**Hand-over after the visit to the kiosk builder**

The customer builds glass ice-cream kiosks that run without staff. They need a six-axis robot arm with a soft-serve dispenser as its tool, a holder for the cone and a ring round the counter's drain. Guests watch the swirl being made. They will take 120 sets a year.

- **Portion:** at least 160 ml, laid within 6 s. The mix needs 2.8 bar to flow.
- **Hygiene:** at most 5 ml of mix left in the dispenser after a cone. It gets a 71 °C rinse each time. Every four hours an attendant takes the food parts off by hand, without tools.
- **Layout:** the wafer cone is 84 mm across and 172 mm high. It stands over a drain 510 mm from the arm's centre. The freezer's pumped mix outlet and the rinse outlet face up, 200 mm above the counter. They may stand 450 to 600 mm out and up to 150° either side of the front; the nozzle must reach that whole zone and return to a taught point within 0.2 mm.
- **Payload:** 4 kg at the flange, dispenser and mix included. The flange is ISO 9409-1-31.5-4-M5, because other tools will follow.
- **Counter:** a free patch 220 mm square, with four M10 threads on a 160 mm square round a 170 mm opening. Cables leave through it. Only one cord, to the tool, may show.
- **Power:** their controller under the counter drives 200 V motors, 1.5 kVA in all. The arm must hold its pose when power fails.
- **Place:** indoors, 10 to 35 °C, IP40.
- **Mass:** under 40 kg for the set, for two people to lift.
- **Cost:** 12,000 euros a set without controller, and no more than 30,000 euros of tooling altogether.

We are a small automation builder with our own machine shop. Two fitters do all the assembly, with hand tools and a bench press.

## Design

**What the outlets ask of the arm**

I keep the dispenser upright. Its axis stands 140 mm beyond the wrist centre, and the nozzle's tip 98 mm below the flange axis. For an outlet at 600 mm the wrist centre must be 460 mm out and 298 mm up. With the shoulder at 272 mm, that is 461 mm away. Links of 305 and 265 mm reach 570 mm. At 450 mm the forearm folds to about 61° below level, so the wrist must bend up as far. The worst static load is 40 N on the dispenser's axis with the arm stretched level, 710 mm from the shoulder.

**Carry the portion, don't pipe it**

A hose from the freezer would run about 1 m through the joints. At 12 mm bore it holds 113 ml of mix, which warms between customers and can't be stripped by hand. So the dispenser carries one portion. Its nozzle docks on the freezer's outlet and fills while the piston draws back. It docks on the rinse outlet in the same way.

**A one-sided arm on a narrow column**

The shoulder drum with its cap is 147 mm long. A forked upper arm, with a 56 mm cheek on each side, would be about 260 mm wide. One cheek bolts straight to the J2 output and leaves the other side free for the cap. A one-sided arm twists, so a 5 mm cast bridge closes it to a box between the hubs. In bending, J2's peak of 160 N m gives about 10 N/mm² at the waist, whose section modulus is roughly 16,000 mm³.

**Drives inside the joints**

A planetary gear with 5 arc minutes of play would lose 1.0 mm at 710 mm, so every axis has a strain-wave reducer with its own crossed-roller bearing. Five axes are driven directly by frameless motors. At J5 such a drive is 73.5 mm long and would stand 37 mm out of the side cover. There a 50 W motor lies across the forearm and drives the reducer by a belt.

- **J1:** 400 W, size 25, 80:1, 75 N m. It carries no weight moment, only acceleration.
- **J2:** 400 W, size 25, 120:1, 87 N m. The payload takes 40 N × 0.71 m = 28 N m. With the arm's weight, and even 4 kg on top of the dispenser, I estimate 73 N m, to be tested.
- **J3:** 200 W, size 20, 100:1, 46 N m against an estimated 32.
- **J4 and J5:** 17 and 7.7 N m. The payload takes 40 N × 0.14 m = 5.6 N m, and the wrist itself less than 1. J4 has 100 W and a size 17 at 80:1; J5 a flat size 14 at 100:1.
- **J6:** 50 W, flat size 14, 50:1, 4.8 N m. It holds 40 N up to 120 mm off its axis.

The J1 output bearing is a weak spot. It allows 156 N m of tilt, less than J2's peak, so the controller must slow J1 and J2 at long reach.

**Pressing out 36 ml a second**

A 62 mm piston with 60 mm of stroke holds 181 ml. At 2.8 bar it needs 0.28 × 3,019 = 845 N. The flat 24 V gearmotor gives 0.45 N m at 360 rpm. On a trapezoidal screw of 2 mm lead, at about 37 %, that makes only 520 N. A ball screw at 85 % makes 1,200 N, and 12 mm/s empties the head in 5 s. Two guide rods keep the plunger from turning.

**A head that opens by hand**

The mix touches acetal and silicone until it reaches the steel star in the nozzle. Liner, spout and piston are turned acetal, which also insulates. The piston's nose fills the spout's funnel to a 0.2 mm gap, so above the valve only that film, the 8 mm outlet and the room round the O-rings stay full. A silicone slit valve closes the outlet.

The attendant pulls the cord's plug, undoes a thumb screw and turns the cap with the whole drive 45° out of a bayonet. The piston unscrews from its plunger, liner and spout lift out, and nozzle and valve come off with a threaded collar. Barrel, its bottom and the stub are 316 steel, turned and laser welded. Bulkhead and plunger are 6061; anodising isn't in the model yet.

**Shapes for 120 sets and 30,000 euros**

Seven injection moulds at even 8,000 euros each would take 56,000. The covers are therefore nylon powder prints in PA12, painted white. The six housings are sand cast in A356 instead of die cast, again for the tooling. They get draft, the hollow ones sand cores, and their seats, joint faces and holes are machined. Aluminium also keeps the set liftable.

The rest needs no moulds:

- Motor housings are turned 6061, rotor shafts C45 with ground seats, and cable sleeves acetal.
- The hub plate and the wrist's trunnion are turned C45.
- Wrist ring, tool flange and coupling are turned 304.
- Plates and brackets are laser-cut sheet, only one of them bent.

**Holding the cone over the drain**

A painted 6061 post of 66 mm is held together by one M8 tie screw. It carries a 304 rod and a milled clip whose bore tapers from 50 to 34 mm, as the cone does. The turned drain ring is 130 mm across.

**Cables that turn with the joints**

The harness leaves through a panel under the base and runs up through J1 to J4, in sleeves of 20, 20, 16 and 12 mm bore. Clips, ties and a rubber clamp in the wrist hold it on both sides of J1 to J5, so no twist reaches a plug. Only the dispenser's cord shows. It allows J5 from 30° down to 70° up and J6 90° each way, and the controller keeps to that while the dispenser is on.

**Building and service**

Each direct drive is built and closed on the bench. Dowels are pressed into the bare links, so no press force goes through a reducer. The J1 drive drops into the base, and the turret is screwed on from below through holes in the deck. Shoulder, upper arm, elbow, forearm and wrist follow, then harness and covers; only the cover inside the fork goes in before the wrist. The encoder battery comes out downward on its own hatch. The belt is tensioned by sliding its motor.

**Check against the brief**

- **Portion:** met, 181 ml in 5 s. It makes a swirl but won't fill the cone to its tip.
- **Pressure:** met, 1,200 N against 845, with 355 left for the seals' drag. Filling backwards through the slit valve is to be tested.
- **Mix left:** met by calculation, about 2 ml above the valve (1.1 in the outlet, the rest film) and 1 in valve and star. With up to 1.5 round the O-rings that is 4.5 of 5, to be measured. There is no cooling, so the rinse can't be skipped. Its 71 °C is to be tested: the liner grows about 0.4 mm in 0.5 mm of play.
- **Hand strip-down:** met.
- **Zone:** met. The far edge needs 461 of 570 mm, the near edge 61° of the 70° that the cord allows. J1 turns 170° each way.
- **Return within 0.2 mm:** to be tested, once the six axes' errors are added up.
- **Payload:** 4 kg is met for static torque; speed at long reach is limited by the J1 bearing. The dispenser takes an estimated 3 kg of the 4, the mix 0.2.
- **Flange and counter:** met, with a 194 mm foot. The buyer must still agree to three M5 and four M4 threads for post and drain ring.
- **Power:** to be tested. The motors' ratings add up to 1,200 W at the shafts. Losses, power factor, brakes and dispenser can take that over 1.5 kVA, so the cycle's load must be worked out first.
- **Holding pose:** met at J1 to J4 and J6; J2's brake holds 2 × 120 = 240 N m against 73, J3's 1 × 100 against 32, J4's 0.4 × 80 against 7 and J6's 0.2 × 50 against 4.8. J5's motor brake needs about 0.07 N m, to be confirmed with its supplier.
- **IP40:** met at the dispenser's vent. A single 2 mm hole would let in the 1 mm wire that has to stay out, so the cap has seven of 0.8 mm, with 3.5 mm² in all against 3.1. The rest is to be tested. Shoulder and elbow have running gaps of 1.5 to 2 mm, behind which lie closed drives. A 1 mm wire enters the gaps, so the drives must keep it out or the gaps need seals.
- **Temperature:** to be tested, after J2's motor heat at 35 °C is worked out.
- **One visible cord:** met.
- **Mass:** about 34 kg estimated, to be weighed.
- **Cost and tooling:** not costed; quotes are needed before release. Sand casting, powder printing and the repeated size 25 drive serve both limits.

The harness at J4 has only about 200 mm to take ±270°, so it is a wearing part if that range is used often: its life must be tested, or the range cut.

design.py (build123d, millimetres) builds the pieces and their assembly, and ends with product, the parts list, where each made piece names the folder of its shop programs. Part 1 of 4:

FILE: design.py
"""Six-axis cafe arm with its soft-serve dispenser, cone holder and drain ring."""

import functools
import itertools
import math
from dataclasses import dataclass

from build123d import *


# ---------------------------------------------------------------- axes and pose
SHOULDER_Z, ARM_L, FORE_L, ELBOW_OFFSET, FLANGE_L, TOOL_L = 272, 305, 265, 10, 70, 70
SWING, LEAN, DIP = 30, 24.5, 26  # J1 from the kiosk's front, upper arm from upright, forearm below level

COUNTER_Z = 16  # top of the kiosk's counter, above the tips of the bolts that go into it
BASE = Pos(0, 0, COUNTER_Z)
TURRET = BASE * Rot(0, 0, SWING - 90)  # in every link +Y runs along the pitch axes, away from the upper arm
ARM = TURRET * Pos(0, 0, SHOULDER_Z) * Rot(0, LEAN, 0)
ELBOW = ARM * Pos(0, 0, ARM_L) * Rot(0, DIP - LEAN, 0)
FORE = ELBOW * Pos(FORE_L, 0, ELBOW_OFFSET)
WRIST = FORE * Rot(0, -DIP, 0)
TOOL = WRIST * Pos(FLANGE_L, 0, 0)
DISPENSER = TOOL * Pos(TOOL_L, 0, 0)
STATION = Pos(DISPENSER.position.X, DISPENSER.position.Y, COUNTER_Z)  # on the counter, under the nozzle

X, Y, Z = Vector(1, 0, 0), Vector(0, 1, 0), Vector(0, 0, 1)
PITCH = {2: 0.4, 2.5: 0.45, 3: 0.5, 4: 0.7, 5: 0.8, 6: 1, 8: 1.25, 10: 1.5, 12: 1, 16: 1.5}  # M12 and M16 are the fine threads of sockets and cable glands
TAP_DRILL = {2: 1.6, 2.5: 2.05, 3: 2.5, 4: 3.3, 5: 4.2, 6: 5, 8: 6.8, 10: 8.5, 12: 11, 16: 14.5}
CLEAR = {2: 2.4, 2.5: 2.9, 3: 3.4, 4: 4.5, 5: 5.5, 6: 6.6, 8: 9, 10: 11}
HEAD = {2: 3.8, 2.5: 4.5, 3: 5.5, 4: 7, 5: 8.5, 6: 10, 8: 13, 10: 16}  # ISO 4762
LEAD_IN, SLIP, BOND, SEAM, DRAFT = 0.5, 0.04, 0.06, 0.3, 1.5
COVER_WALL, FLAT, SHEET_T = 2.5, 0.5, 1.9
EDGE_BREAK = 0.3  # on the milled rims that a hand meets
DOWEL_PRESS, DOWEL_L = 0.02, 10  # a joint's dowel is pressed into its link, and slides into the reducer's output
PILOT_SLIP = 0.08  # of a turned pilot whose dowel hole is reamed in another set-up, so that both go in together
SEAT_PRESS, SEAT_SLIDE, SHAFT_PRESS = 0.01, 0.01, 0.008  # ball bearings: N7 in their seats, or H7 where they float; k5 on their shafts


# ---------------------------------------------------------------- features that many pieces share
@dataclass
class Holes:
    """Like holes: their mouths, the way in, diameter and depth. kind: drill, tap, ream, or seat (a bore with a flat floor)."""

    at: list
    way: Vector
    d: float
    depth: float
    kind: str = "drill"
    blind: bool = False
    sunk: tuple = (0, 0)  # counterbore: diameter, depth
    mouth: float = 0  # width of the 45 degree lead-in or countersink
    spare: float = 2.5  # pitches that are drilled beyond a blind thread

    @property
    def core(self):
        return TAP_DRILL[self.d] if self.kind == "tap" else round(self.d - 0.2, 1) if self.kind == "ream" else self.d

    @property
    def drilled(self):
        return self.depth + self.blind * (self.spare * PITCH[self.d] if self.kind == "tap" else 1 if self.kind == "ream" else 0)

    def seats(self):
        """Where the heads of screws bear."""
        return [Plane(Vector(p) + self.way * self.sunk[1], z_dir=-self.way).location for p in self.at]


def drill(*patterns):
    """Cuts the holes out of the part that is being built."""
    for h in patterns:
        r, over = h.d / 2, 0.1
        if h.sunk[0]:
            line = [(h.sunk[0] / 2, -over), (h.sunk[0] / 2, h.sunk[1]), (r, h.sunk[1])]
        else:
            line = [(r + h.mouth + over, -over), (r, h.mouth)] if h.mouth else [(r, -over)]
        if h.blind and h.kind != "seat":
            line += [(r, h.depth), *([(h.core / 2, h.depth), (h.core / 2, h.drilled)] if h.core < h.d else []), (0, h.drilled + h.core / 2 * math.tan(math.radians(20)))]
        else:
            line += [(r, h.depth), (0, h.depth)]
        tool = spun([(0, -over), *line])
        add([tool.moved(Plane(Vector(p), z_dir=h.way).location) for p in h.at], mode=Mode.SUBTRACT)


def circle_of(centre, way, pcd, count, start=0.0):
    """Points evenly spaced on a bolt circle about way; start counts from +X, or from +Y on a circle about X."""
    a, b = (Y, Z) if way.X else (X, Z) if way.Y else (X, Y)
    turns = [math.radians(start + 360 * k / count) for k in range(count)]
    return [Vector(centre) + (a * math.cos(t) + b * math.sin(t)) * (pcd / 2) for t in turns]


def outline(points, plane=Plane.XY):
    """A face through corners (u, v) or (u, v, radius)."""
    face = Face(Wire.make_polygon([(p[0], p[1], 0) for p in points]))
    for p in points:
        if len(p) > 2:
            face = face.fillet_2d(p[2], [min(face.vertices(), key=lambda v: math.hypot(v.X - p[0], v.Y - p[1]))])
    return face.moved(plane.location)


def section(points):
    """The half section of a round piece about Z, through corners (radius, z)."""
    return outline(points, Plane.XZ)


def spun(points):
    return Solid.revolve(section(points), 360, Axis.Z)


def band(inner, outer, z0, z1):
    """Corners of a plain ring, from its diameters."""
    return [(inner / 2, z0), (outer / 2, z0), (outer / 2, z1), (inner / 2, z1)]


def rod(d, start, way, length, end_d=None):
    plane = Plane(Vector(start), z_dir=way)
    return Solid.make_cone(d / 2, end_d / 2, length, plane) if end_d else Solid.make_cylinder(d / 2, length, plane)


def block(x0, x1, y0, y1, z0, z1):
    return Solid.make_box(x1 - x0, y1 - y0, z1 - z0, Plane((x0, y0, z0)))


def side(y):
    """The plane of a link's side at y, with X and Z as its axes."""
    return Plane.XZ.offset(-y)


def zero_notch(at, way):
    """At a joint's zero one pin lies in this notch and in its fellow on the next link"""
    return Holes([Vector(at)], way, 3.175, 4, "seat")


def oval(plane, u0, u1, v0, v1, mid, n, lean=0.0):
    """A full oval, widest at v = mid. n: 2 an ellipse, 4 nearly square; (above, below) if they differ. Its flanks lean in by the draft."""
    centre, half, edges = (u0 + u1) / 2, (u1 - u0) / 2, []
    for high, power in zip((v1 - mid, v0 - mid), n if isinstance(n, tuple) else (n, n)):
        points, inset = [], math.tan(math.radians(lean)) * abs(high)
        for k in range(13):
            c, s = math.cos(k * math.pi / 12), abs(math.sin(k * math.pi / 12))
            r = (abs(c) ** power + s**power) ** (-1 / power)
            points.append(Vector(centre + (half - inset * s * r) * c * r, mid + high * s * r * (0 < k < 12)))
        ways = [Vector(-inset, way * high) * (math.pi / 12) for way in (1, -1)]
        edges.append(Edge.make_spline(points, ways, parameters=list(range(13)), scale=False))
    return Wire(edges).moved(plane.location)


# ---------------------------------------------------------------- drives
@dataclass(frozen=True)
class Drive:
    """A strain-wave unit with its frameless motor, brake and encoder. Z points to the output, from the back of the unit's flange."""

    size: int
    flange: tuple  # diameter, thickness
    bolts: tuple  # circle, count, thread, first angle
    front: tuple  # the output bearing's outer ring: diameter, z
    output: tuple  # diameter, z, thickness
    output_bolts: tuple  # circle, count, thread, first angle
    dowel: tuple  # diameter, circle, how far it stands out of its link
    pilot: tuple  # diameter, length
    cord: float  # O-ring on the pilot
    stator: tuple  # outside, bore, length with its windings
    bearing: tuple  # name, bore, outside, width
    housing: tuple  # diameter, thickness of its flange
    brake: tuple  # diameter, length, bolt circle, thread
    hollow: tuple  # bore of the rotor shaft; diameter of the cable sleeve, and its length beyond the output
    seals: tuple  # the reducer's lip seals, on the wave generator's hub and, if it is hollow, on its nose: bore, outside, width

    stator_front = property(lambda s: -s.pilot[1] - WINDING_GAP)
    stator_back = property(lambda s: s.stator_front - s.stator[2])
    bearing_front = property(lambda s: s.stator_back - WINDING_GAP)
    bearing_back = property(lambda s: s.bearing_front - s.bearing[3])
    housing_back = property(lambda s: s.bearing_back - 2.5)
    back_wall = property(lambda s: s.bearing_front - s.housing_back)
    brake_back = property(lambda s: s.housing_back - s.brake[1])
    back = property(lambda s: s.brake_back - ENCODER_L)
    seat_depth = property(lambda s: s.output[1] + s.housing[1])  # from the output face to the casting's seat
    wave_seat = property(lambda s: s.bearing[1] + 4)  # bore of the wave generator's hub
    wave_screw_z = property(lambda s: -s.pilot[1] - WAVE_HUB_L / 2)
    magnet_front = property(lambda s: s.stator_front - END_TURN)
    plate_back = property(lambda s: s.back - SHEET_T)
    socket_r = property(lambda s: s.brake[2] / 2 + 2)
    motor_mouth = property(lambda s: Vector(s.socket_r, SOCKET_Y - MOTOR_SOCKET[1] / 2, s.plate_back - MOTOR_SOCKET[2] / 2))
    signal_mouth = property(lambda s: Vector(-s.socket_r, SOCKET_Y - SIGNAL_SOCKET[1] / 2, s.plate_back - SIGNAL_SOCKET[2] / 2))

    def bolt_circle(self, z):
        return circle_of((0, 0, z), Z, self.bolts[0], self.bolts[1], self.bolts[3])

    def brake_circle(self, z):
        return circle_of((0, 0, z), Z, self.brake[2], 3, 30)


ENCODER_L, PILOT_DEPTH, SLEEVE_WALL, SLEEVE_COLLAR = 8, 2, 1.5, (4, 2)  # the collar: over the sleeve's diameter, thickness
WINDING_GAP, END_TURN = 2.5, 3  # from the potted windings to any metal; their length beyond the laminations
# The wave generator is shrunk onto the ground end of the rotor shaft, and locked by two set screws on flats at right angles. The reducer's input bearing
# thus locates the rotor; the rear bearing floats against a wave washer.
WAVE_PRESS, WAVE_HUB_L, WAVE_WAYS, WAVE_FLAT_W, SHAFT_TIP = 0.01, 5, (Y, X), 4.763, 2
WASHER_GAP, LIP_PRESS, LEAD_HOLE, LEAD_BORE = 1.2, 0.2, 5, 3.2
WAVE_WASHERS = {25: (4, 0.4, 2), 20: (4, 0.35, 2), 17: (4, 0.3, 2), 14: (3, 0.15, 1.7)}  # by the drive's size: waves, thickness, free height
MOTOR_SOCKET, SIGNAL_SOCKET, SOCKET_Y, SOCKET_LUG = (10, 18, 9), (8, 14, 7), -3, (6, 2)  # with their plugs: across, along, high; the lug: square, thickness
D25 = Drive(25, (107, 10), (96, 8, 5, 22.5), (85, 29), (66, 32, 14), (50, 8, 6, 22.5), (5, 50, 4), (78, 12), 1.5, (76, 46, 32), ("6806", 30, 42, 7), (86, 6), (66, 18, 56, 3), (25, 23, 11), ((40, 47, 4), (30, 37, 4)))
D20 = Drive(20, (90, 8), (81, 6, 4, 0), (72, 23), (56, 26, 12), (42, 6, 5, 30), (4, 42, 4), (62, 10), 1.5, (60, 38, 22), ("6805", 25, 37, 7), (70, 5), (54, 14, 48, 3), (20.5, 19, 9), ((35, 42, 4), (25, 32, 4)))
D17 = Drive(17, (79, 7), (71, 6, 4, 0), (62, 19), (46, 22, 10), (34, 6, 4, 30), (4, 34, 4), (58, 6.5), 1.5, (56, 33, 18), ("6804", 20, 32, 7), (60, 33), (45, 12, 39, 3), (16.5, 15, 9), ((30, 37, 4), (20, 26, 4)))
D14 = Drive(14, (56, 6), (50, 4, 3, 45), (43, 13), (37, 18, 9), (29, 4, 4, 0), (3, 12, 5), (39, 5), 1, (38, 20, 18), ("688", 8, 16, 5), (43, 4), (34, 12, 28, 2.5), (0, 0, 0), ((18, 24, 3),))
D14_BEND = Drive(14, (56, 6), (50, 6, 3, 30), (43, 13), (37, 18, 9), (26, 6, 3, 30), (3, 26, 4), (39, 5), 0, *[()] * 4, (0, 0, 0), D14.seals)


def case_bolts(drive, centre, way, depth, **more):
    """The tapped holes in a casting that take a drive's long screws."""
    return Holes(circle_of(centre, way, drive.bolts[0], drive.bolts[1], 180 / drive.bolts[1]), way, drive.bolts[2], depth, "tap", **more)


def output_bolts(drive, centre, way, depth, **more):
    pcd, count, thread, start = drive.output_bolts
    first = drive is D14  # the tool flange's pin hole takes the place of one screw
    return Holes(circle_of(centre, way, pcd, count, start)[first:], way, CLEAR[thread], depth, **more)


def output_dowel(drive, centre, way, depth):
    """Reamed through, so that the dowel can be driven out again."""
    return Holes(circle_of(centre, way, drive.dowel[1], 1), way, drive.dowel[0] - DOWEL_PRESS, depth, "ream")


def output_seat(drive, centre, way, depth=PILOT_DEPTH):
    return Holes([Vector(centre)], way, drive.output[0] + SLIP, depth, "seat", mouth=LEAD_IN)


def collar_seat(drive, centre, way):
    """The recess in a link that traps the collar of the cable sleeve."""
    return Holes([Vector(centre)], way, drive.hollow[1] + SLEEVE_COLLAR[0] + 1, SLEEVE_COLLAR[1] + 0.1, "seat")


# ---------------------------------------------------------------- base
FOOT, FOOT_T, FOOT_R, FOOT_BOLTS = 194, 18, 22, 160
BASE_D, BASE_TOP_D, BASE_H, BASE_WALL = 185, 180, 157, 14
DECK_Z, DECK_T, DECK_PAD_D, DECK_PAD = 128, 15, 110, 2
PANEL_D, PANEL_Z, PANEL_T, LEDGE_D, LEDGE_T, PANEL_PCD = 166, 10, SHEET_T, 146, 11, 156
HUB_D, HUB_T, HUB_PCD, HUB_BOLTS = 140, 10, 126, 8
J1_Z = DECK_Z + D25.seat_depth
# The end stop of J1: a pin in the hub plate meets the head of a screw on a boss of the deck, just beyond the range
STOP_R, STOP_ANGLE, STOP_Z, STOP_BOSS_D, STOP_PIN_R, STOP_PIN = 66.5, 127, 150, 18, 61, (10, 24)
J1_END = 180 - math.degrees(math.acos((STOP_R**2 + STOP_PIN_R**2 - ((HEAD[8] + STOP_PIN[0]) / 2) ** 2) / (2 * STOP_R * STOP_PIN_R)))
FOOT_WASHER = (20, 2, 10.5)  # ISO 7089

FOOT_HOLES = Holes([(sx * FOOT_BOLTS / 2, sy * FOOT_BOLTS / 2, FOOT_T) for sx in (-1, 1) for sy in (-1, 1)], -Z, CLEAR[10], FOOT_T, sunk=(21, 1))
FOOT_PINS = Holes([(sx * 60, FOOT_BOLTS / 2 + 4, 0) for sx in (-1, 1)], Z, 6, 8, "ream", blind=True)
PANEL_SEAT = Holes([(0, 0, 0)], Z, PANEL_D + 1, PANEL_Z, "seat", mouth=LEAD_IN)
PANEL_THREADS = Holes(circle_of((0, 0, PANEL_Z), Z, PANEL_PCD, 4, 45), Z, 4, 7, "tap", blind=True)
J1_BORE = Holes([(0, 0, DECK_Z)], -Z, D25.housing[0] + SLIP, DECK_T + 1, "seat", mouth=LEAD_IN)
J1_THREADS = case_bolts(D25, (0, 0, DECK_Z), -Z, DECK_T + 1)
HUB_ACCESS = Holes(circle_of((0, 0, DECK_Z), Z, HUB_PCD, HUB_BOLTS, SWING - 90 + 180 / HUB_BOLTS), -Z, 12, DECK_T + 1)
STOP_THREAD = Holes(circle_of((0, 0, STOP_Z + 1), Z, 2 * STOP_R, 1, STOP_ANGLE), -Z, 8, 24, "tap", blind=True, sunk=(14, 1))
BASE_ZERO = zero_notch((0, BASE_TOP_D / 2, BASE_H), -Z)


def base_skin(below=0.0, above=0.0):
    lean = FOOT_T * math.tan(math.radians(DRAFT))
    with BuildPart() as skin:
        for z, inset in ((-below, 0), (FOOT_T, lean)):
            with BuildSketch(Plane.XY.offset(z)):
                RectangleRounded(FOOT - 2 * inset, FOOT - 2 * inset, FOOT_R - inset)
        loft()
        fillet(skin.edges().group_by(Axis.Z)[-1], 1.5)
        r, top, deck = BASE_D / 2, BASE_TOP_D / 2, DECK_Z - DECK_PAD
        revolve(section([(0, FOOT_T - 2), (r + 2.4, FOOT_T - 2), (r + 2.4, FOOT_T - 0.2), (r, FOOT_T + 2, 5), (top, BASE_H + above), (top - BASE_WALL + 1, BASE_H + above), (top - BASE_WALL, deck, 4),
                         (DECK_PAD_D / 2 + DECK_PAD, deck), (DECK_PAD_D / 2 - above, DECK_Z + above), (0, DECK_Z + above)]), Axis.Z)
        with BuildSketch(Plane.XY.offset(deck - 1).rotated((0, 0, STOP_ANGLE))) as boss:
            with Locations((STOP_R + 3, 0)):
                SlotCenterToCenter(6, STOP_BOSS_D)
        extrude(boss.sketch, STOP_Z - deck + 2, taper=DRAFT)
    return skin.part


def base_room():
    ceiling, ledge = DECK_Z - DECK_T, PANEL_Z + LEDGE_T
    return spun([(0, -1), (LEDGE_D / 2, -1), (LEDGE_D / 2, ledge), (BASE_D / 2 - BASE_WALL, ledge, 4), (BASE_TOP_D / 2 - BASE_WALL + 0.5, ceiling, 5), (0, ceiling)])


def make_base():
    with BuildPart() as base:
        add(base_skin())
        add(base_room(), mode=Mode.SUBTRACT)
        drill(FOOT_HOLES, FOOT_PINS, PANEL_SEAT, PANEL_THREADS, J1_BORE, J1_THREADS, HUB_ACCESS, STOP_THREAD, BASE_ZERO)
    return base.part


# ---------------------------------------------------------------- turret and shoulder cap
SKIRT_Z, SKIRT_D = BASE_H + 2, 180
# z, y from, y to, half width, fullness
COLUMN = [(150, -90, 90, 90, 2), (160, -90, 90, 90, 2), (170, -90, 90, 90, 2), (180, -90, 89, 88, 2), (190, -86, 85, 82, 2.1), (200, -80, 77, 72, 2.3),
          (210, -75, 70, 64, 2.6), (222, -72, 67, 57.5, 2.9), (234, -70, 65.5, 54.5, 3.2), (247, -68, 64, 54.5, 3.4), (260, -66, 62, 56, 3.5)]
COLUMN_ROOM = [(SKIRT_Z - 1, -50, 48, 49, 2), (178, -44, 52, 51, 2), (195, -30, 58, 52, 2.2), (209, -13, 61, 49, 2.5), (223, 8, 60, 42, 2.6), (242, 13, 57, 34, 2.6)]
DRUM_Y0, DRUM_Y1, DRUM_D0, DRUM_D1, DRUM_BORE = -41, 70, 122, 114, 102
FLAT_Y, LEDGE = -39, [(0, 212), (100, 176)]  # the flat and the sloping ledge that clear the upper arm
LEDGE_BOSS = [(0, 184), (27, 184), (14, 203, 4), (0, 207)]  # stands on the ledge, under the arm's hub
DRUM_BLEND, LEDGE_EDGE_R, BOSS_BLEND = 8, 3, 5
CAP_FACE = 64  # how far under the drum's axis the face for the cap is milled into the blend
CAP_L, CAP_END_D, CAP_PCD = 36, 92, 100
J2_Y = -45
J2_SEAT_Y, J2_WALL = J2_Y + D25.seat_depth, 12
HUB_Z = J1_Z + HUB_T

HUB_CLEARANCE = Holes([(0, 0, SKIRT_Z)], Z, HUB_D + 6, J1_Z + 4 - SKIRT_Z, "seat")
HUB_SEAT = Holes([(0, 0, J1_Z + 4)], Z, HUB_D + 4 * SLIP, HUB_T - 4, "seat", mouth=LEAD_IN)
HUB_THREADS = Holes(circle_of((0, 0, HUB_Z), Z, HUB_PCD, HUB_BOLTS, 180 / HUB_BOLTS), Z, 5, 9, "tap", blind=True)
HUB_DOWEL = Holes(circle_of((0, 0, HUB_Z), Z, HUB_PCD, 1), Z, 5, 6, "ream", blind=True)
J2_RECESS = Holes([(0, DRUM_Y0, SHOULDER_Z)], Y, D25.flange[0] + 1, J2_SEAT_Y - DRUM_Y0, "seat", mouth=LEAD_IN)
J2_BORE = Holes([(0, J2_SEAT_Y, SHOULDER_Z)], Y, D25.housing[0] + SLIP, J2_WALL + 1, "seat", mouth=LEAD_IN)
J2_THREADS = case_bolts(D25, (0, J2_SEAT_Y, SHOULDER_Z), Y, 10, blind=True)
CAP_THREADS = Holes(circle_of((0, DRUM_Y1, SHOULDER_Z), Y, CAP_PCD, 4, 25), -Y, 4, 9, "tap", blind=True)
CAP_HOLES = Holes([p + Y * CAP_L for p in CAP_THREADS.at], -Y, CLEAR[4], CAP_L, sunk=(8, CAP_L - 22))
TURRET_ZEROS = [zero_notch((-SKIRT_D / 2, 0, SKIRT_Z), Z), zero_notch((-DRUM_D0 / 2, DRUM_Y0, SHOULDER_Z), Y)]


def column(rows):
    return Solid.make_loft([oval(Plane((0, 0, z), x_dir=Y, z_dir=Z), y0, y1, -half, half, 0, n) for z, y0, y1, half, n in rows])


def shoulder_drum(over):
    """The drum, that much longer at each end."""
    taper = over * (DRUM_D0 - DRUM_D1) / (DRUM_Y1 - DRUM_Y0)
    return rod(DRUM_D0 + taper, (0, DRUM_Y0 - over, SHOULDER_Z), Y, DRUM_Y1 - DRUM_Y0 + 2 * over, DRUM_D1 - taper)


def edges_between(part, *kinds):
    """The edges in which faces of these two kinds meet."""
    first, second = ([e for face in part.faces().filter_by(kind) for e in face.edges()] for kind in kinds)
    return [e for e in first if e in second]


@functools.cache
def turret_skin(stock=0.0):
    reach = SKIRT_D
    lean = reach * math.tan(math.radians(DRAFT))
    flat = Solid.extrude(outline([(0, FLAT_Y), (reach, FLAT_Y + lean), (reach, -reach), (-reach, -reach), (-reach, FLAT_Y + lean)], Plane.XY.offset(SKIRT_Z)), Z * reach)
    with BuildPart() as relief:
        add(flat & spun([*LEDGE, (LEDGE[-1][0], 2 * SHOULDER_Z), (0, 2 * SHOULDER_Z)]).rotate(Axis.Z, 90))
        fillet(relief.edges().filter_by(GeomType.HYPERBOLA), 6)
    with BuildPart() as skin:
        add([column(COLUMN), shoulder_drum(CAP_L)])
        fillet(edges_between(skin, GeomType.CONE, GeomType.BSPLINE), DRUM_BLEND)
        add(block(-reach, reach, DRUM_Y1 + stock, reach, SHOULDER_Z - CAP_FACE, 2 * SHOULDER_Z), mode=Mode.SUBTRACT)
        add(relief.part, mode=Mode.SUBTRACT)
        fillet([e for e in edges_between(skin, GeomType.CONE, GeomType.BSPLINE) if e.bounding_box().min.Y < 2 * FLAT_Y], LEDGE_EDGE_R)
        add(spun(LEDGE_BOSS).moved(Pos(0, FLAT_Y - 3, 0) * Rot(0, 0, 90)))
        fillet([e for e in skin.edges(Select.NEW) if e.length > LEDGE_BOSS[1][0] and e.center().Z < LEDGE_BOSS[2][1] - BOSS_BLEND], BOSS_BLEND)
        add(shoulder_drum(stock))
        add(block(-reach, reach, -reach, reach, 0, SKIRT_Z - stock), mode=Mode.SUBTRACT)
    return skin.part


@functools.cache
def turret_room():
    start = J2_SEAT_Y + J2_WALL
    with BuildPart() as room:
        add(rod(DRUM_BORE, (0, start, SHOULDER_Z), Y, DRUM_Y1 + 3 - start))
        add(column(COLUMN_ROOM))
        add([rod(11, p + Y * 3, -Y, DRUM_Y1 + 3 - start) for p in CAP_THREADS.at], mode=Mode.SUBTRACT)
    return room.part


def make_turret():
    with BuildPart() as turret:
        add(turret_skin())
        add(turret_room(), mode=Mode.SUBTRACT)
        drill(HUB_CLEARANCE, HUB_SEAT, HUB_THREADS, HUB_DOWEL, J2_RECESS, J2_BORE, J2_THREADS, CAP_THREADS, *TURRET_ZEROS)
    return turret.part


def make_shoulder_cap():
    def form(wall):
        r, end = DRUM_D1 / 2 - wall, CAP_L - wall
        line = [(0, -wall), (r - SEAM * 3, -wall), *([] if wall else [(r, SEAM * 3)]), (r - 2, 16, 40), (CAP_END_D / 2 - wall, end - 2, 5), (0, end)]
        return spun(line).moved(Plane((0, DRUM_Y1, SHOULDER_Z), z_dir=Y).location)

    with BuildPart() as cap:
        add(form(COVER_WALL + 0.5))
        add([rod(12, p, Y, CAP_L) for p in CAP_THREADS.at], mode=Mode.SUBTRACT)
    with BuildPart() as shell:
        add(form(0))
        add(cap.part, mode=Mode.SUBTRACT)
        drill(CAP_HOLES)
    return shell.part


# ---------------------------------------------------------------- upper arm, its cover and round cap
ARM_R0, ARM_R1, ARM_FLANK_R, ARM_WALL, ARM_FLOOR = 62, 51, 560, 6.5, 8
ARM_IN0, ARM_IN1, ARM_STEP, ARM_SEAM = J2_Y + PILOT_DEPTH, -60, (66, 188), -86
ARM_COVER_T, ARM_BEVEL, ROUND_CAP_D, ROUND_CAP_T = 13, 11, 76, 1.6
ARM_SCREW_Z, ARM_SCREW_INSET = (-48, 34, 181, 294), 6.5
ARM_RIB, ARM_RIB_Z = 6.5, (45, 95, 145, 195, 245)  # inside the cover
# Between an opening at each hub a cast bridge closes the arm to a box, against twist
ARM_BRIDGE, ARM_OPENINGS, ARM_WAIST_FLOOR, ARM_WAIST_END = 5, ((0, 57), (ARM_L, 60)), 6, (240, 265)  # an opening: z, radius
CLIP_BOSSES, CLIP_REACH = ((-64, 40), (-72, 272)), (16, 10)  # y, z of the bosses for the harness; the loop's centre from a clip's screw and over its foot
J3_ZERO_R = 50.5
J3_Y = ARM_IN1 - PILOT_DEPTH


def arm_flank():
    """Centre of the hollow arc that touches both hubs."""
    a, b = ARM_R0 + ARM_FLANK_R, ARM_R1 + ARM_FLANK_R
    z = (a * a - b * b + ARM_L**2) / (2 * ARM_L)
    return Vector(math.sqrt(a * a - z * z), z)


def arm_outline(inset, y):
    c, top, r0, r1 = arm_flank(), Vector(0, ARM_L), ARM_R0 - inset, ARM_R1 - inset
    low, high, waist = c.normalized() * r0, top + (c - top).normalized() * r1, c - X * (ARM_FLANK_R + inset)
    flip = lambda p: Vector(-p.X, p.Y)
    arcs = [(low, waist, high), (high, top + Y * r1, flip(high)), (flip(high), flip(waist), flip(low)), (flip(low), -Y * r0, low)]
    return Wire([Edge.make_three_point_arc(*a) for a in arcs]).moved(side(y).location)


def arm_half_width(z, inset):
    c = arm_flank()
    if z < c.Y * ARM_R0 / (ARM_R0 + ARM_FLANK_R):
        return math.sqrt((ARM_R0 - inset) ** 2 - z * z)
    return c.X - math.sqrt((ARM_FLANK_R + inset) ** 2 - (z - c.Y) ** 2)


ARM_THREADS = Holes([(s * arm_half_width(z, ARM_SCREW_INSET), ARM_SEAM, z) for z in ARM_SCREW_Z for s in (-1, 1)], Y, 4, 9, "tap", blind=True)
CLIP_THREADS = [Holes([(-CLIP_REACH[0], y, z)], Y, 4, 7, "tap", blind=True) for y, z in CLIP_BOSSES]
ARM_EARTH = Holes([(CLIP_REACH[0], *CLIP_BOSSES[0])], Y, 4, 8.5, "tap", blind=True)
BOSS_FACES = [Holes([Vector(h.at[0]) - Y * 1.5], Y, 16, 1.5, "seat") for h in (*CLIP_THREADS, ARM_EARTH)]
ARM_COVER_HOLES = Holes([Vector(p) - Y * ARM_COVER_T for p in ARM_THREADS.at], Y, 4.8, ARM_COVER_T, sunk=(8, ARM_COVER_T - 3))  # ISO 273 coarse, for the scatter of a long sintered cover
ARM_PADS = [Holes([(0, y - ARM_FLOOR - 4, z)], Y, d.output_bolts[0] + 14, 4, "seat") for d, y, z in ((D25, ARM_IN0 - PILOT_DEPTH, 0), (D20, ARM_IN1 - PILOT_DEPTH, ARM_L))]
ARM_BOLTS = [output_bolts(d, (0, y - ARM_FLOOR, z), Y, ARM_FLOOR + 1) for d, y, z in ((D25, J2_Y, 0), (D20, J3_Y, ARM_L))]
ARM_DOWELS = [output_dowel(d, (0, y, z), -Y, ARM_FLOOR + 1) for d, y, z in ((D25, J2_Y, 0), (D20, J3_Y, ARM_L))]
ARM_SEATS = [output_seat(D25, (0, ARM_IN0, 0), -Y), output_seat(D20, (0, ARM_IN1, ARM_L), -Y)]
ARM_WAYS = [Holes([(0, y - ARM_FLOOR, z)], Y, d.hollow[1] + 1, ARM_FLOOR + 1, "seat", mouth=LEAD_IN) for d, y, z in ((D25, J2_Y, 0), (D20, J3_Y, ARM_L))]
ARM_COLLAR_SEATS = [collar_seat(D25, (0, J2_Y, 0), -Y), collar_seat(D20, (0, J3_Y, ARM_L), -Y)]
ARM_ZEROS = [zero_notch((-DRUM_D0 / 2, ARM_IN0, 0), -Y), zero_notch((-J3_ZERO_R, ARM_IN1, ARM_L), -Y)]


def arm_step(depth=0.0, waist=0.0):
    """All that lies beyond the arm's inner face, sunk by depth at the hubs and by waist between them."""
    (z0, z1), far = ARM_STEP, 2 * ARM_R0
    thickening = [(ARM_IN1 - waist, ARM_WAIST_END[0], 30), (ARM_IN1 - depth, ARM_WAIST_END[1], 30)] if depth else []
    line = [(ARM_IN0 - depth, -far), (ARM_IN0 - depth, z0, 150), (ARM_IN1 - waist, z1 - 10, 150), *thickening, (ARM_IN1 - depth, ARM_L + far), (0, ARM_L + far), (0, -far)]
    return Solid.extrude(outline(line, Plane.YZ.offset(-far)), X * 2 * far)


@functools.cache
def arm_skin(stock=0.0):
    lean = lambda y: (y - ARM_SEAM) * math.tan(math.radians(DRAFT))
    with BuildPart() as skin:
        loft([Face(arm_outline(lean(y), y)) for y in (ARM_SEAM - stock, ARM_IN0 + 5)])
        add(arm_step(), mode=Mode.SUBTRACT)
        fillet([e for e in skin.edges() if e.bounding_box().min.Y > ARM_IN1 - 1 and e.bounding_box().size.Z > 1], 2)
    return skin.part


def arm_openings(y, length):
    return [rod(2 * r, (0, y, z), -Y, length, 2 * r - 2 * length * math.tan(math.radians(2 * DRAFT))) for z, r in ARM_OPENINGS]


@functools.cache
def arm_room():
    lean = lambda y: ARM_WALL + (y - ARM_SEAM) * math.tan(math.radians(2 * DRAFT))
    with BuildPart() as room:
        loft([Face(arm_outline(lean(y), y)) for y in (ARM_SEAM - 4, ARM_IN0)])
        add(arm_step(ARM_FLOOR + PILOT_DEPTH + 1.5, ARM_WAIST_FLOOR), mode=Mode.SUBTRACT)
        fillet([e for e in room.edges() if e.bounding_box().min.Y > ARM_SEAM and e.bounding_box().size.Z > 1], 3)
        add([rod(10, Vector(p) - Y * 5, Y, 50, 14) for p in ARM_THREADS.at], mode=Mode.SUBTRACT)
        add([rod(13, h.at[0], Y, 20, 15) for h in BOSS_FACES], mode=Mode.SUBTRACT)
        add(block(-ARM_R0, ARM_R0, ARM_SEAM - 5, ARM_SEAM + ARM_BRIDGE, 0, ARM_L) - arm_openings(ARM_SEAM + ARM_BRIDGE, 30), mode=Mode.SUBTRACT)
    return room.part


def make_upper_arm():
    with BuildPart() as arm:
        add(arm_skin())
        add(arm_room(), mode=Mode.SUBTRACT)
        drill(*ARM_PADS, *ARM_SEATS, *ARM_COLLAR_SEATS, *ARM_WAYS, *ARM_BOLTS, *ARM_DOWELS, ARM_THREADS, *BOSS_FACES, *CLIP_THREADS, ARM_EARTH, *ARM_ZEROS)
    return arm.part


def make_arm_cover():
    face = ARM_SEAM - ARM_COVER_T
    with BuildPart() as room:
        loft([Face(arm_outline(i, y)) for i, y in ((3, ARM_SEAM + 1), (3.5, ARM_SEAM - 2), (ARM_BEVEL + 1, face + COVER_WALL + 0.5))], ruled=True)
        add([rod(12, Vector(p) + Y * 2, -Y, ARM_COVER_T + 2) for p in ARM_THREADS.at], mode=Mode.SUBTRACT)
        add([block(-ARM_R0, ARM_R0, face, face + ARM_RIB, z, z + COVER_WALL) for z in ARM_RIB_Z], mode=Mode.SUBTRACT)
    with BuildPart() as cover:
        loft([Face(arm_outline(i, y)) for i, y in ((0.8, ARM_SEAM), (0, ARM_SEAM - 0.8), (0.5, ARM_SEAM - 3.5), (ARM_BEVEL - 2, face + 1.2), (ARM_BEVEL, face))], ruled=True)
        add(room.part, mode=Mode.SUBTRACT)
        drill(ARM_COVER_HOLES, Holes([(0, face, ARM_L)], Y, ROUND_CAP_D - 6, 4, sunk=(ROUND_CAP_D + 2 * SEAM, ROUND_CAP_T - 0.2)))
    return cover.part


def make_round_cap():
    r = ROUND_CAP_D / 2
    with BuildPart() as cap:
        revolve(section([(0, 0), (r, 0), (r, ROUND_CAP_T - 0.6), (r - 0.6, ROUND_CAP_T), (0, ROUND_CAP_T + 0.8)]), Axis.Z)
    return cap.part


# ---------------------------------------------------------------- elbow housing and its cover
ELBOW_FRONT, ELBOW_SIDE, ELBOW_SEAM, ELBOW_WALL, ELBOW_FRONT_T, ELBOW_HUB_D = 80, ARM_IN1 + 1.5, 40, 5, 10, 100
# x, y from, y to, z from, z to, fullness
ELBOW_ROWS = [(-76, -6, 14, -8, 14, 2), (-73, -19, 28, -20, 29, 2.1), (-65, -32, 41, -33, 44, 2.2), (-51, -44, 52, -44, 58, 2.5), (-31, -52, 59, -51, 69, 2.8),
              (-6, -55, 62, -54, 75, 3), (22, -56, 62, -52, 77, 3.1), (51, -57, 60, -45, 76, 3.3), (ELBOW_FRONT + 4, -57, 57, -35, 74, 3.6)]
J3_SEAT_Y, J3_WALL = J3_Y + D20.seat_depth, 11

J3_RECESS = Holes([(0, ELBOW_SIDE, 0)], Y, D20.flange[0] + 1, J3_SEAT_Y - ELBOW_SIDE, "seat", mouth=LEAD_IN)
J3_BORE = Holes([(0, J3_SEAT_Y, 0)], Y, D20.housing[0] + SLIP, J3_WALL + 1, "seat", mouth=LEAD_IN)
J3_THREADS = case_bolts(D20, (0, J3_SEAT_Y, 0), Y, J3_WALL + 1)
J4_BORE = Holes([(ELBOW_FRONT, 0, ELBOW_OFFSET)], -X, D17.housing[0] + SLIP, ELBOW_FRONT_T + 1, "seat", mouth=LEAD_IN)
J4_THREADS = case_bolts(D17, (ELBOW_FRONT, 0, ELBOW_OFFSET), -X, ELBOW_FRONT_T + 1)
ELBOW_THREADS = Holes([(x, ELBOW_SEAM, z) for x, z in ((-55, 4), (0, 57), (62, 58), (30, -39))], -Y, 3, 7, "tap", blind=True)
ELBOW_COVER_HOLES = Holes([Vector(p) + Y * 24 for p in ELBOW_THREADS.at], -Y, CLEAR[3], 24, sunk=(6.5, 21))
J4_ZERO_R = 64.5
ELBOW_ZEROS = [zero_notch((0, ELBOW_SIDE, J3_ZERO_R), Y), zero_notch((ELBOW_FRONT, 0, ELBOW_OFFSET + J4_ZERO_R), -X)]


@functools.cache
def elbow_form(wall=0.0):
    shift = lambda k: wall * max(0, 1 - k / 4)
    return Solid.make_loft([oval(Plane.YZ.offset(x + shift(k)), y0 + w, y1 - w, z0 + w, z1 - w, 0, n, DRAFT)
                            for k, (x, y0, y1, z0, z1, n) in enumerate(ELBOW_ROWS) for w in [wall * min(1, 0.4 + k / 5)]])


@functools.cache
def elbow_skin(stock=0.0):
    with BuildPart() as skin:
        add(elbow_form())
        add(rod(ELBOW_HUB_D, (0, ELBOW_SIDE - stock, 0), Y, 40 + stock, ELBOW_HUB_D + 3))
        add(block(-100, ELBOW_FRONT + stock, -100, ELBOW_SEAM + stock, -100, 100), mode=Mode.INTERSECT)
    return skin.part


@functools.cache
def elbow_room():
    with BuildPart() as room:
        add(elbow_form(ELBOW_WALL))
        add(block(-100, ELBOW_FRONT - ELBOW_FRONT_T, -100, ELBOW_SEAM + 4, -100, 100), mode=Mode.INTERSECT)
        add(rod(ELBOW_HUB_D + 4, (0, J3_SEAT_Y + J3_WALL, 0), -Y, 60), mode=Mode.SUBTRACT)
        add([rod(10, Vector(p) + Y * 5, -Y, 22, 12) for p in ELBOW_THREADS.at], mode=Mode.SUBTRACT)
    return room.part


def make_elbow_housing():
    with BuildPart() as elbow:
        add(elbow_skin())
        add(elbow_room(), mode=Mode.SUBTRACT)
        drill(J3_RECESS, J3_BORE, J3_THREADS, J4_BORE, J4_THREADS, ELBOW_THREADS, *ELBOW_ZEROS)
    return elbow.part


def make_elbow_cover():
    with BuildPart() as room:
        add(elbow_form(COVER_WALL))
        add(block(-100, ELBOW_FRONT - COVER_WALL, ELBOW_SEAM - 1, 100, -100, 100), mode=Mode.INTERSECT)
        add([rod(10, Vector(p) - Y * 2, Y, 30) for p in ELBOW_THREADS.at], mode=Mode.SUBTRACT)
    with BuildPart() as cover:
        add(elbow_form())
        add(block(-100, ELBOW_FRONT, ELBOW_SEAM, 100, -100, 100), mode=Mode.INTERSECT)
        add(room.part, mode=Mode.SUBTRACT)
        drill(ELBOW_COVER_HOLES)
    return cover.part


# ---------------------------------------------------------------- forearm, side covers and scoop
FORE_ROOT, FORE_SIDE, FORK_GAP, FORE_WALL = ELBOW_FRONT + 1.5 - FORE_L, 51, 34.5, 4.5
# y, top and bottom at the root, radius at the wrist
FORE_ROWS = [(0, 65, -46, 40.5), (20, 64.3, -45.3, 40.3), (37, 60.5, -41.5, 39.6), (FORE_SIDE, 51, -30, 38), (FORE_SIDE + 4, 46.5, -24.5, 37.2)]
FORE_COVER_T, FORE_COVER_ROOT_T, FORE_BEVEL = 14, 8, 10
J4_X = ELBOW_FRONT + D17.seat_depth - FORE_L
WEB_X0, WEB_X1 = J4_X - PILOT_DEPTH, J4_X + 8
J5_Y, MOTOR_X = -29, -82.5
POCKET_Y = D14_BEND.output[1] - D14_BEND.flange[1] - J5_Y  # floor of both side pockets
POCKET_X, POCKET_RIM, SCOOP_TOP_X, SCOOP_LOW_X = -136, 5, -100, -72
FORE_SCREWS, FORE_SCREW_INSET = [(-165, 1), (-75, 1), (-6, 1), (-160, -1), (-38, -1)], 4.5  # x, on the upper or lower edge
FORE_NOSE_SCREW = -10  # angle of the sixth, round the wrist


def fore_edge(top, r, way):
    """The line from the root's corner that touches the wrist's circle: its normal."""
    corner = Vector(FORE_ROOT, top)
    turn = math.atan2(corner.Y, corner.X) - way * math.acos(r / corner.length)
    return Vector(math.cos(turn), math.sin(turn))


def fore_outline(row, inset=0.0, y=None, root=FORE_ROOT):
    _, top, bottom, r = row
    up, down, r = fore_edge(top, r, 1), fore_edge(bottom, r, -1), r - inset
    a, b = (Vector(root, (r - n.X * root) / n.Y) for n in (up, down))
    edges = [Edge.make_line(a, up * r), Edge.make_three_point_arc(up * r, X * r, down * r), Edge.make_line(down * r, b), Edge.make_line(b, a)]
    return Wire(edges).moved(side(row[0] if y is None else y).location)


def fore_screws(y):
    _, top, bottom, r = FORE_ROWS[3]
    normal = {1: fore_edge(top, r, 1), -1: fore_edge(bottom, r, -1)}
    r -= FORE_SCREW_INSET
    return [*(Vector(x, y, (r - normal[w].X * x) / normal[w].Y) for x, w in FORE_SCREWS), *circle_of((0, y, 0), Y, 2 * r, 1, FORE_NOSE_SCREW)]


@functools.cache
def fore_form(inset=0.0, root=FORE_ROOT):
    rows = [(-y, *rest) for y, *rest in FORE_ROWS[:0:-1]] + FORE_ROWS
    return Solid.make_loft([fore_outline(row, inset, root=root) for row in rows])


def fork_gap(play=0.0):
    """The room between the cheeks, open further back on top than underneath."""
    half = FORK_GAP - play
    slots = [Solid.extrude(outline([(x + play, -half, 12 - play), (60, -half), (60, half), (x + play, half, 12 - play)], Plane.XY.offset(z)), Z * 140) for x, z in ((SCOOP_TOP_X, 0), (SCOOP_LOW_X, -70))]
    return slots[0].fuse(slots[1]).clean()


def fore_pocket(y):
    """The outline of a side pocket, round the bosses of the cover's screws."""
    with BuildSketch() as pocket:
        add(Face(fore_outline(FORE_ROWS[3], POCKET_RIM, 0, POCKET_X)).moved(Plane.XZ.location.inverse()))
        with Locations(*[(p.X, p.Z) for p in fore_screws(0)]):
            Circle(4, mode=Mode.SUBTRACT)
        fillet([v for v in pocket.vertices() if v.X < POCKET_X + 1 or min(math.hypot(v.X - p.X, v.Y - p.Z) for p in fore_screws(0)) < 4.1], 3.5)
    return pocket.face().moved(side(y).location)


def window(x0, x1, z0, z1, y):
    return outline([(x0, z0, 5), (x1, z0, 5), (x1, z1, 5), (x0, z1, 5)], side(y))


MOTOR_WINDOW = (MOTOR_X - 26, MOTOR_X + 24, -21.5, 21.5)
BOARD_WINDOW = (WEB_X1 + 1, MOTOR_X + 24, -23, 34)
FORE_THREADS = {s: Holes(fore_screws(s * FORE_SIDE), Y * -s, 3, 6.5, "tap", blind=True) for s in (-1, 1)}
FORE_COVER_HOLES = {s: Holes(fore_screws(s * (FORE_SIDE + FORE_COVER_T)), Y * -s, CLEAR[3], FORE_COVER_T, sunk=(6.5, FORE_COVER_T - 2.5)) for s in (-1, 1)}
J4_CLEARANCE = Holes([(FORE_ROOT, 0, 0)], X, D17.flange[0] + 2, WEB_X0 - FORE_ROOT, "seat", mouth=LEAD_IN)
J4_SEAT = output_seat(D17, (WEB_X0, 0, 0), X)
J4_WAY = Holes([(J4_X, 0, 0)], X, D17.hollow[1] + 1, WEB_X1 - J4_X + 1)
J4_COLLAR_SEAT = collar_seat(D17, (J4_X, 0, 0), X)
J4_BOLTS = output_bolts(D17, (J4_X, 0, 0), X, WEB_X1 - J4_X + 1)
J4_DOWEL = output_dowel(D17, (J4_X, 0, 0), X, WEB_X1 - J4_X + 1)
CHEEK_T = POCKET_Y - FORK_GAP
J5_BORE = Holes([(0, -POCKET_Y, 0)], Y, D14_BEND.front[0] + SLIP, CHEEK_T + 1, "seat", mouth=LEAD_IN)
J5_THREADS = case_bolts(D14_BEND, (0, -POCKET_Y, 0), Y, CHEEK_T + 1)
TRUNNION_BEARING, TRUNNION_PCD, J5_ZERO_R = ("6805", 25, 37, 7), 47, 30.5
TRUNNION_WAY = Holes([(0, POCKET_Y, 0)], -Y, TRUNNION_BEARING[2] + 0.4, CHEEK_T + 1, "seat", mouth=LEAD_IN)  # lets the bearing through to the wrist
TRUNNION_THREADS = Holes(circle_of((0, POCKET_Y, 0), Y, TRUNNION_PCD, 3, 60), -Y, 3, CHEEK_T + 1, "tap")
SOCKET_THREADS = Holes([(-35, POCKET_Y, z) for z in (-9, 9)], -Y, 3, CHEEK_T + 1, "tap")  # for the two sockets of J6
FORE_EARTH = Holes([((WEB_X0 + WEB_X1) / 2, POCKET_Y, -19)], -Y, 4, 8.5, "tap", blind=True)
WEB_TIE = Holes([(WEB_X1 + 1.5, 27, 0)], -X, 3, 5.5, "tap", blind=True)  # for the mount that the harness is tied to
FORE_ZERO = zero_notch((FORE_ROOT, 0, J4_ZERO_R), X)
CHEEK_ZERO = Holes([(-J5_ZERO_R, POCKET_Y, 0)], -Y, 3, CHEEK_T + 1, "ream")  # at the zero of J5 a pin goes through it into the wrist
MOTOR_PLATE_THREADS = Holes([(MOTOR_X + dx, -POCKET_Y, z) for dx, z in ((-31.5, -11), (-31.5, 11), (15, 27))], Y, 3, CHEEK_T + 1, "tap")
BRACKET_THREADS = Holes([((WEB_X0 + WEB_X1) / 2, POCKET_Y, z) for z in (4, 14)], -Y, 3, 6.5, "tap", blind=True)
SCOOP_HOLES = {s: Holes([(-52, s * POCKET_Y, z) for z in (-5, 5)], Y * -s, CLEAR[3], CHEEK_T + 1) for s in (-1, 1)}
GLAND_X, GLAND_Z, GLAND_D, GLAND_BOSS_Z = -131, 55, 21, 41.5
GLAND_FACE = Holes([(GLAND_X, 0, GLAND_Z + 5)], -Z, GLAND_D + 1, 5, "seat")
GLAND_THREAD = Holes([(GLAND_X, 0, GLAND_Z)], -Z, 16, 6.5, "tap", blind=True)
CORD_WAY_D, CORD_WAY_Z = 8, 44.5  # through the web, from under the gland to the board
J4_SPOT_FACE = Holes([(WEB_X1 + 4, 0, 0)], -X, 44, 4, "seat")


@functools.cache
def fore_skin(stock=0.0):
    with BuildPart() as skin:
        add(fore_form(0, FORE_ROOT - stock))
        add(block(-200, 100, -FORE_SIDE - stock, FORE_SIDE + stock, -100, 100), mode=Mode.INTERSECT)
    return skin.part


@functools.cache
def fore_root_room():
    """The hollow round the J4 drive, behind the web."""
    with BuildPart() as room:
        add(fore_form(FORE_WALL + 0.5, FORE_ROOT - 4))
        add(block(-200, WEB_X0 - 1.5, FORE_WALL + 2 - FORE_SIDE, FORE_SIDE - FORE_WALL - 2, -100, 100), mode=Mode.INTERSECT)
        add(block(POCKET_X - 5, 0, -FORE_SIDE, FORE_SIDE, -100, 100) - block(-200, 0, -FORK_GAP, FORK_GAP, -100, 100), mode=Mode.SUBTRACT)
        add([rod(11, p, h.way, 14) for h in FORE_THREADS.values() for p in h.at if p.X < WEB_X0], mode=Mode.SUBTRACT)
        add(rod(GLAND_D + 5, (GLAND_X, 0, GLAND_BOSS_Z), Z, 20), mode=Mode.SUBTRACT)
    return room.part


@functools.cache
def fore_room():
    """The hollow for motor and board, and the gap between the cheeks."""
    with BuildPart() as room:
        add(fore_form(FORE_WALL))
        add(block(WEB_X1 + 1.5, -40, -FORK_GAP, FORK_GAP, -100, 100), mode=Mode.INTERSECT)
        add(rod(CORD_WAY_D, (GLAND_X + 3, 0, CORD_WAY_Z), X, WEB_X1 + 1 - GLAND_X))
        add(fork_gap())
    return room.part

def make_forearm():
    with BuildPart() as fore:
        add(fore_skin())
        add(fore_root_room(), mode=Mode.SUBTRACT)
        add(fore_room(), mode=Mode.SUBTRACT)
        for s, opening in ((-1, MOTOR_WINDOW), (1, BOARD_WINDOW)):
            extrude(fore_pocket(s * POCKET_Y), FORE_SIDE, dir=Y * s, mode=Mode.SUBTRACT)
            extrude(window(*opening, s * (FORK_GAP - 1)), CHEEK_T + 2, dir=Y * s, mode=Mode.SUBTRACT)
            drill(FORE_THREADS[s], SCOOP_HOLES[s])
        drill(J4_CLEARANCE, J4_SEAT, J4_SPOT_FACE, J4_COLLAR_SEAT, J4_WAY, J4_BOLTS, J4_DOWEL, GLAND_FACE, GLAND_THREAD, FORE_ZERO, WEB_TIE)
        drill(J5_BORE, J5_THREADS, MOTOR_PLATE_THREADS, TRUNNION_WAY, TRUNNION_THREADS, SOCKET_THREADS, BRACKET_THREADS, FORE_EARTH, CHEEK_ZERO)
    return fore.part


def cover_crown(wall):
    """Towards the root the side covers sink into the elbow's round section."""
    face = FORE_SIDE + FORE_COVER_T
    rows = [(FORE_ROOT - 2, FORE_SIDE + FORE_COVER_ROOT_T, -62, 84, 3), (-155, FORE_SIDE + 9, -72, 90, 3.2), (-128, face - 3.5, -84, 98, 3.5), (-100, face + 2, -96, 106, 3.8), (-72, face + 9, -108, 114, 4)]
    return Solid.make_loft([oval(Plane.YZ.offset(x), wall - y, y - wall, z0 + wall, z1 - wall, 11, n) for x, y, z0, z1, n in rows])


@functools.cache
def side_cover(s):
    row, face = FORE_ROWS[3], FORE_SIDE + FORE_COVER_T
    root = block(FORE_ROOT - 1, -76, -face - 5, face + 5, -70, 80)
    with BuildPart() as room:
        loft([Face(fore_outline(row, i, s * y, POCKET_X)) for i, y in ((3.5, FORE_SIDE - 1), (4.5, FORE_SIDE + 3), (FORE_BEVEL + 1, face - COVER_WALL))], ruled=True)
        add(root - cover_crown(COVER_WALL), mode=Mode.SUBTRACT)
        add([rod(10, p, Y * s, FORE_COVER_T + 2) for p in fore_screws(s * (FORE_SIDE - 2))], mode=Mode.SUBTRACT)
    with BuildPart() as cover:
        loft([Face(fore_outline(row, i, s * y)) for i, y in ((0.8, FORE_SIDE), (0.1, FORE_SIDE + 0.8), (1.5, FORE_SIDE + 4), (FORE_BEVEL - 2, face - 1.5), (FORE_BEVEL, face))], ruled=True)
        add(root - cover_crown(0), mode=Mode.SUBTRACT)
        add(room.part, mode=Mode.SUBTRACT)
        drill(FORE_COVER_HOLES[s])
    return cover.part


def make_belt_cover():
    return side_cover(-1)


def make_cable_cover():
    return side_cover(1)


SCOOP_FACE = [(-73, 58), (-43, 6, 20), (-43, -6, 20), (-73, -58)]  # clears the wrist's nose at 120 degrees
SCOOP_BACK = [(-110, 47), (-87, 45.5), (-56.5, 21.5), (-52, 12), (-58.5, 10), (-58.5, -10), (-52, -12), (-56.5, -21.5), (-64, -35), (-110, -35.5)]
SCOOP_ROWS = [(20, -49, 29, 10), (60, -96, 29, 12)]  # z, x of its back, half width, corner radius


def make_scoop():
    with BuildPart() as scoop:
        add(fore_skin())
        add(fork_gap(SEAM), mode=Mode.INTERSECT)
        extrude(outline([*SCOOP_FACE, (70, -58), (70, 58)], side(0)), FORE_SIDE, both=True, mode=Mode.SUBTRACT)
        loft([outline([(x, -w, r), (0, -w), (0, w), (x, w, r)], Plane.XY.offset(z)) for z, x, w, r in SCOOP_ROWS], mode=Mode.SUBTRACT)
        extrude(outline(SCOOP_BACK, side(0)), FORE_SIDE, both=True, mode=Mode.SUBTRACT)
        for h in SCOOP_HOLES.values():
            add([rod(6, Vector(p) + h.way * CHEEK_T, h.way, 1) for p in h.at])
            drill(Holes([Vector(p) + h.way * CHEEK_T for p in h.at], h.way, 2.3, 9))
    return scoop.part


# ---------------------------------------------------------------- wrist
WRIST_R, WRIST_SIDE, NOSE_D, NOSE_X, WRIST_BACK = 40, 33, 64, 50, -22
J6_X = FLANGE_L - 11
J6_SEAT_X, TRUNNION_Y = J6_X - D14.seat_depth, WRIST_SIDE - TRUNNION_BEARING[3]
RING_X1 = 64

J6_RECESS = Holes([(NOSE_X, 0, 0)], -X, D14.flange[0] + 0.4, NOSE_X - J6_SEAT_X, "seat", mouth=LEAD_IN)
J6_BORE = Holes([(J6_SEAT_X, 0, 0)], -X, D14.housing[0] + 0.3, J6_SEAT_X - WRIST_BACK, "seat", mouth=LEAD_IN)
J6_THREADS = case_bolts(D14, (J6_SEAT_X, 0, 0), -X, 8, blind=True)
J5_SEAT = output_seat(D14_BEND, (0, -WRIST_SIDE, 0), Y, WRIST_SIDE + J5_Y)
J5_BOLTS = output_bolts(D14_BEND, (0, J5_Y, 0), Y, 15)
J5_DOWEL = output_dowel(D14_BEND, (0, J5_Y, 0), Y, 13)
J5_HEADS = Holes([Vector(p) + Y * 15 for p in J5_BOLTS.at], -Y, 6, 11.5, "seat")
TRUNNION_SEAT = Holes([(0, WRIST_SIDE, 0)], -Y, TRUNNION_BEARING[2] - SEAT_PRESS, TRUNNION_BEARING[3], "seat", mouth=LEAD_IN)
WRIST_WAY = Holes([(0, TRUNNION_Y, 0)], -Y, 33, TRUNNION_Y - 12.5, "seat")
LEAD_CLAMP_SEAT = Holes([(0, TRUNNION_Y, 0)], -Y, 34.5, 3.2, "seat")
WRIST_EARTH = Holes([(WRIST_BACK, 11, -3.5)], -X, 4, 7.1, "tap", blind=True)  # behind the J6 drive
WRIST_ZERO = Holes([(-J5_ZERO_R, WRIST_SIDE, 0)], -Y, 3, 5, "ream", blind=True)
NOSE_DIMPLE = Holes([(41, -NOSE_D / 2, 0)], Y, 2, 0.6, blind=True)


@functools.cache
def wrist_skin(stock=0.0):
    r, w, crown = WRIST_R, WRIST_SIDE, 0.8
    with BuildPart() as skin:
        add(spun([(0, -w - stock), (r - 2.5, -w - stock), *([(r - 2.5, -w)] if stock else []), (r - crown, 1.5 - w), (r, 0, 400), (r - crown, w - 1.5), *([(r - 2.5, w)] if stock else []), (r - 2.5, w + stock), (0, w + stock)]).moved(Plane((0, 0, 0), x_dir=-X, z_dir=Y).location))
        rows = [(8, 31, 37.5), (20, 31.6, 36), (31, 32, 33.6), (41, 32, 32.3), (NOSE_X + stock, NOSE_D / 2, NOSE_D / 2)]
        add(Solid.make_loft([oval(Plane.YZ.offset(x), -y, y, -z, z, 0, 2) for x, y, z in rows]))
    return skin.part


def make_wrist_body():
    with BuildPart() as wrist:
        add(wrist_skin())
        drill(J6_RECESS, J6_BORE, J6_THREADS, J5_SEAT, J5_BOLTS, J5_DOWEL, J5_HEADS, TRUNNION_SEAT, LEAD_CLAMP_SEAT, WRIST_WAY, WRIST_EARTH, WRIST_ZERO, NOSE_DIMPLE)
    return wrist.part


# ---------------------------------------------------------------- turned pieces: each about its own Z
def round_piece(corners, *holes):
    with BuildPart() as piece:
        revolve(section(corners), Axis.Z)
        drill(*holes)
    return piece.part


def stepped(outside, inside=(), c=LEAD_IN):
    """Corners of a turned section from its steps (diameter, z from, z to), lowest first, with a lead-in on every outer edge."""
    def chain(steps, way):
        corners = []
        for k, (d, z0, z1) in enumerate(steps):
            r, free = d / 2, [not 0 <= j < len(steps) or way * (d - steps[j][0]) > 2.5 * c for j in (k - 1, k + 1)]
            corners += [(r - way * c, z0), (r, z0 + c)] if d and free[0] else [(r, z0)]
            corners += [(r, z1 - c), (r - way * c, z1)] if d and free[1] else [(r, z1)]
        return corners

    return chain(outside, 1) + chain(inside or [(0, outside[0][1], outside[-1][2])], -1)[::-1]


HUB_COLLAR_SEAT = collar_seat(D25, (0, 0, 0), Z)
HUB_PLATE = stepped([(HUB_D, -PILOT_DEPTH, HUB_T)], [(D25.output[0] + PILOT_SLIP, -PILOT_DEPTH, 0), (HUB_COLLAR_SEAT.d, 0, HUB_COLLAR_SEAT.depth), (D25.hollow[1] + 1, HUB_COLLAR_SEAT.depth, HUB_T)])
HUB_HOLES = [output_bolts(D25, (0, 0, HUB_T), -Z, HUB_T), output_dowel(D25, (0, 0, HUB_T), -Z, HUB_T),
             Holes(circle_of((0, 0, HUB_T), Z, HUB_PCD, HUB_BOLTS, 180 / HUB_BOLTS), -Z, CLEAR[5], HUB_T + PILOT_DEPTH), Holes(circle_of((0, 0, HUB_T), Z, HUB_PCD, 1), -Z, 5 - DOWEL_PRESS, HUB_T + PILOT_DEPTH, "ream"),
             Holes(circle_of((0, 0, HUB_T), Z, 2 * STOP_PIN_R, 1, STOP_ANGLE - 90), -Z, STOP_PIN[0] - 0.03, HUB_T + PILOT_DEPTH, "ream")]


def make_hub_plate():
    return round_piece(HUB_PLATE, *HUB_HOLES)


def housing_section(d):
    ring, stack, floor = d.cord * 1.4, d.stator_back + END_TURN, d.bearing_back - WASHER_GAP  # room for the O-ring on the reducer's pilot; the shoulders for laminations and wave washer
    return stepped([(d.housing[0], d.housing_back, -d.housing[1]), (d.flange[0], -d.housing[1], 0)],
                   [(d.bearing[2] - 3, d.housing_back, floor), (d.bearing[2] + SEAT_SLIDE, floor, d.bearing_front), (d.stator[0] - 2, d.bearing_front, stack),
                    (d.stator[0] + BOND, stack, d.stator_front), (d.pilot[0] + SLIP, d.stator_front, -ring), (d.pilot[0] + 1.6 * d.cord, -ring, 0)], d.cord / 5)


def lead_way(d, z):
    return circle_of((0, 0, z), Z, d.brake[2], 1)[0]


def earth_thread(d):
    return Holes(circle_of((0, 0, d.housing_back), Z, (d.housing[0] + d.brake[0]) / 2, 1, 45), Z, 4, 7.1, "tap", blind=True, spare=1.6)


def housing_holes(d):
    return [Holes(d.bolt_circle(-d.housing[1]), Z, CLEAR[d.bolts[2]], d.housing[1]), Holes(d.brake_circle(d.housing_back), Z, d.brake[3], d.back_wall, "tap"),
            Holes([lead_way(d, d.housing_back)], Z, LEAD_HOLE, d.back_wall), *([earth_thread(d)] if d.hollow[1] else [])]


def make_motor_housing(d):
    return round_piece(housing_section(d), *housing_holes(d))


def ground_seats(d):
    """The rotor shaft's seats for bearing and wave generator: diameter, from, to."""
    return (d.bearing[1] + SHAFT_PRESS, d.bearing_back, d.bearing_front), (d.wave_seat + WAVE_PRESS, d.magnet_front, SHAFT_TIP)


def shaft_section(d, stock=0.0):
    bore, end = d.bearing[1], d.back + 3.5
    bearing, wave = ((seat + stock, z0, z1) for seat, z0, z1 in ground_seats(d))
    return stepped([(bore - 1, end, d.bearing_back), bearing, (bore + 3, d.bearing_front, d.magnet_front), wave], [(d.hollow[0], end, SHAFT_TIP)], 0.3)


def brake_flat(d):
    """The flat on which the brake's hub is keyed: its height over the axis, and its shoulder."""
    return (d.bearing[1] - 1) / 2 - FLAT, d.bearing_back - 1


def wave_flat(d, way):
    """The middle of the flat under a set screw of the wave generator."""
    return way * (d.wave_seat / 2 - FLAT) + Z * d.wave_screw_z


def make_rotor_shaft(d):
    y, shoulder = brake_flat(d)
    with BuildPart() as shaft:
        revolve(section(shaft_section(d)), Axis.Z)
        add(block(-10, 10, y, y + 5, d.back, shoulder), mode=Mode.SUBTRACT)
        with BuildSketch(*[Plane(wave_flat(d, way), x_dir=Z, z_dir=way) for way in WAVE_WAYS]):
            Rectangle(WAVE_FLAT_W, 20)
        extrude(amount=2 * FLAT, mode=Mode.SUBTRACT)
    return shaft.part
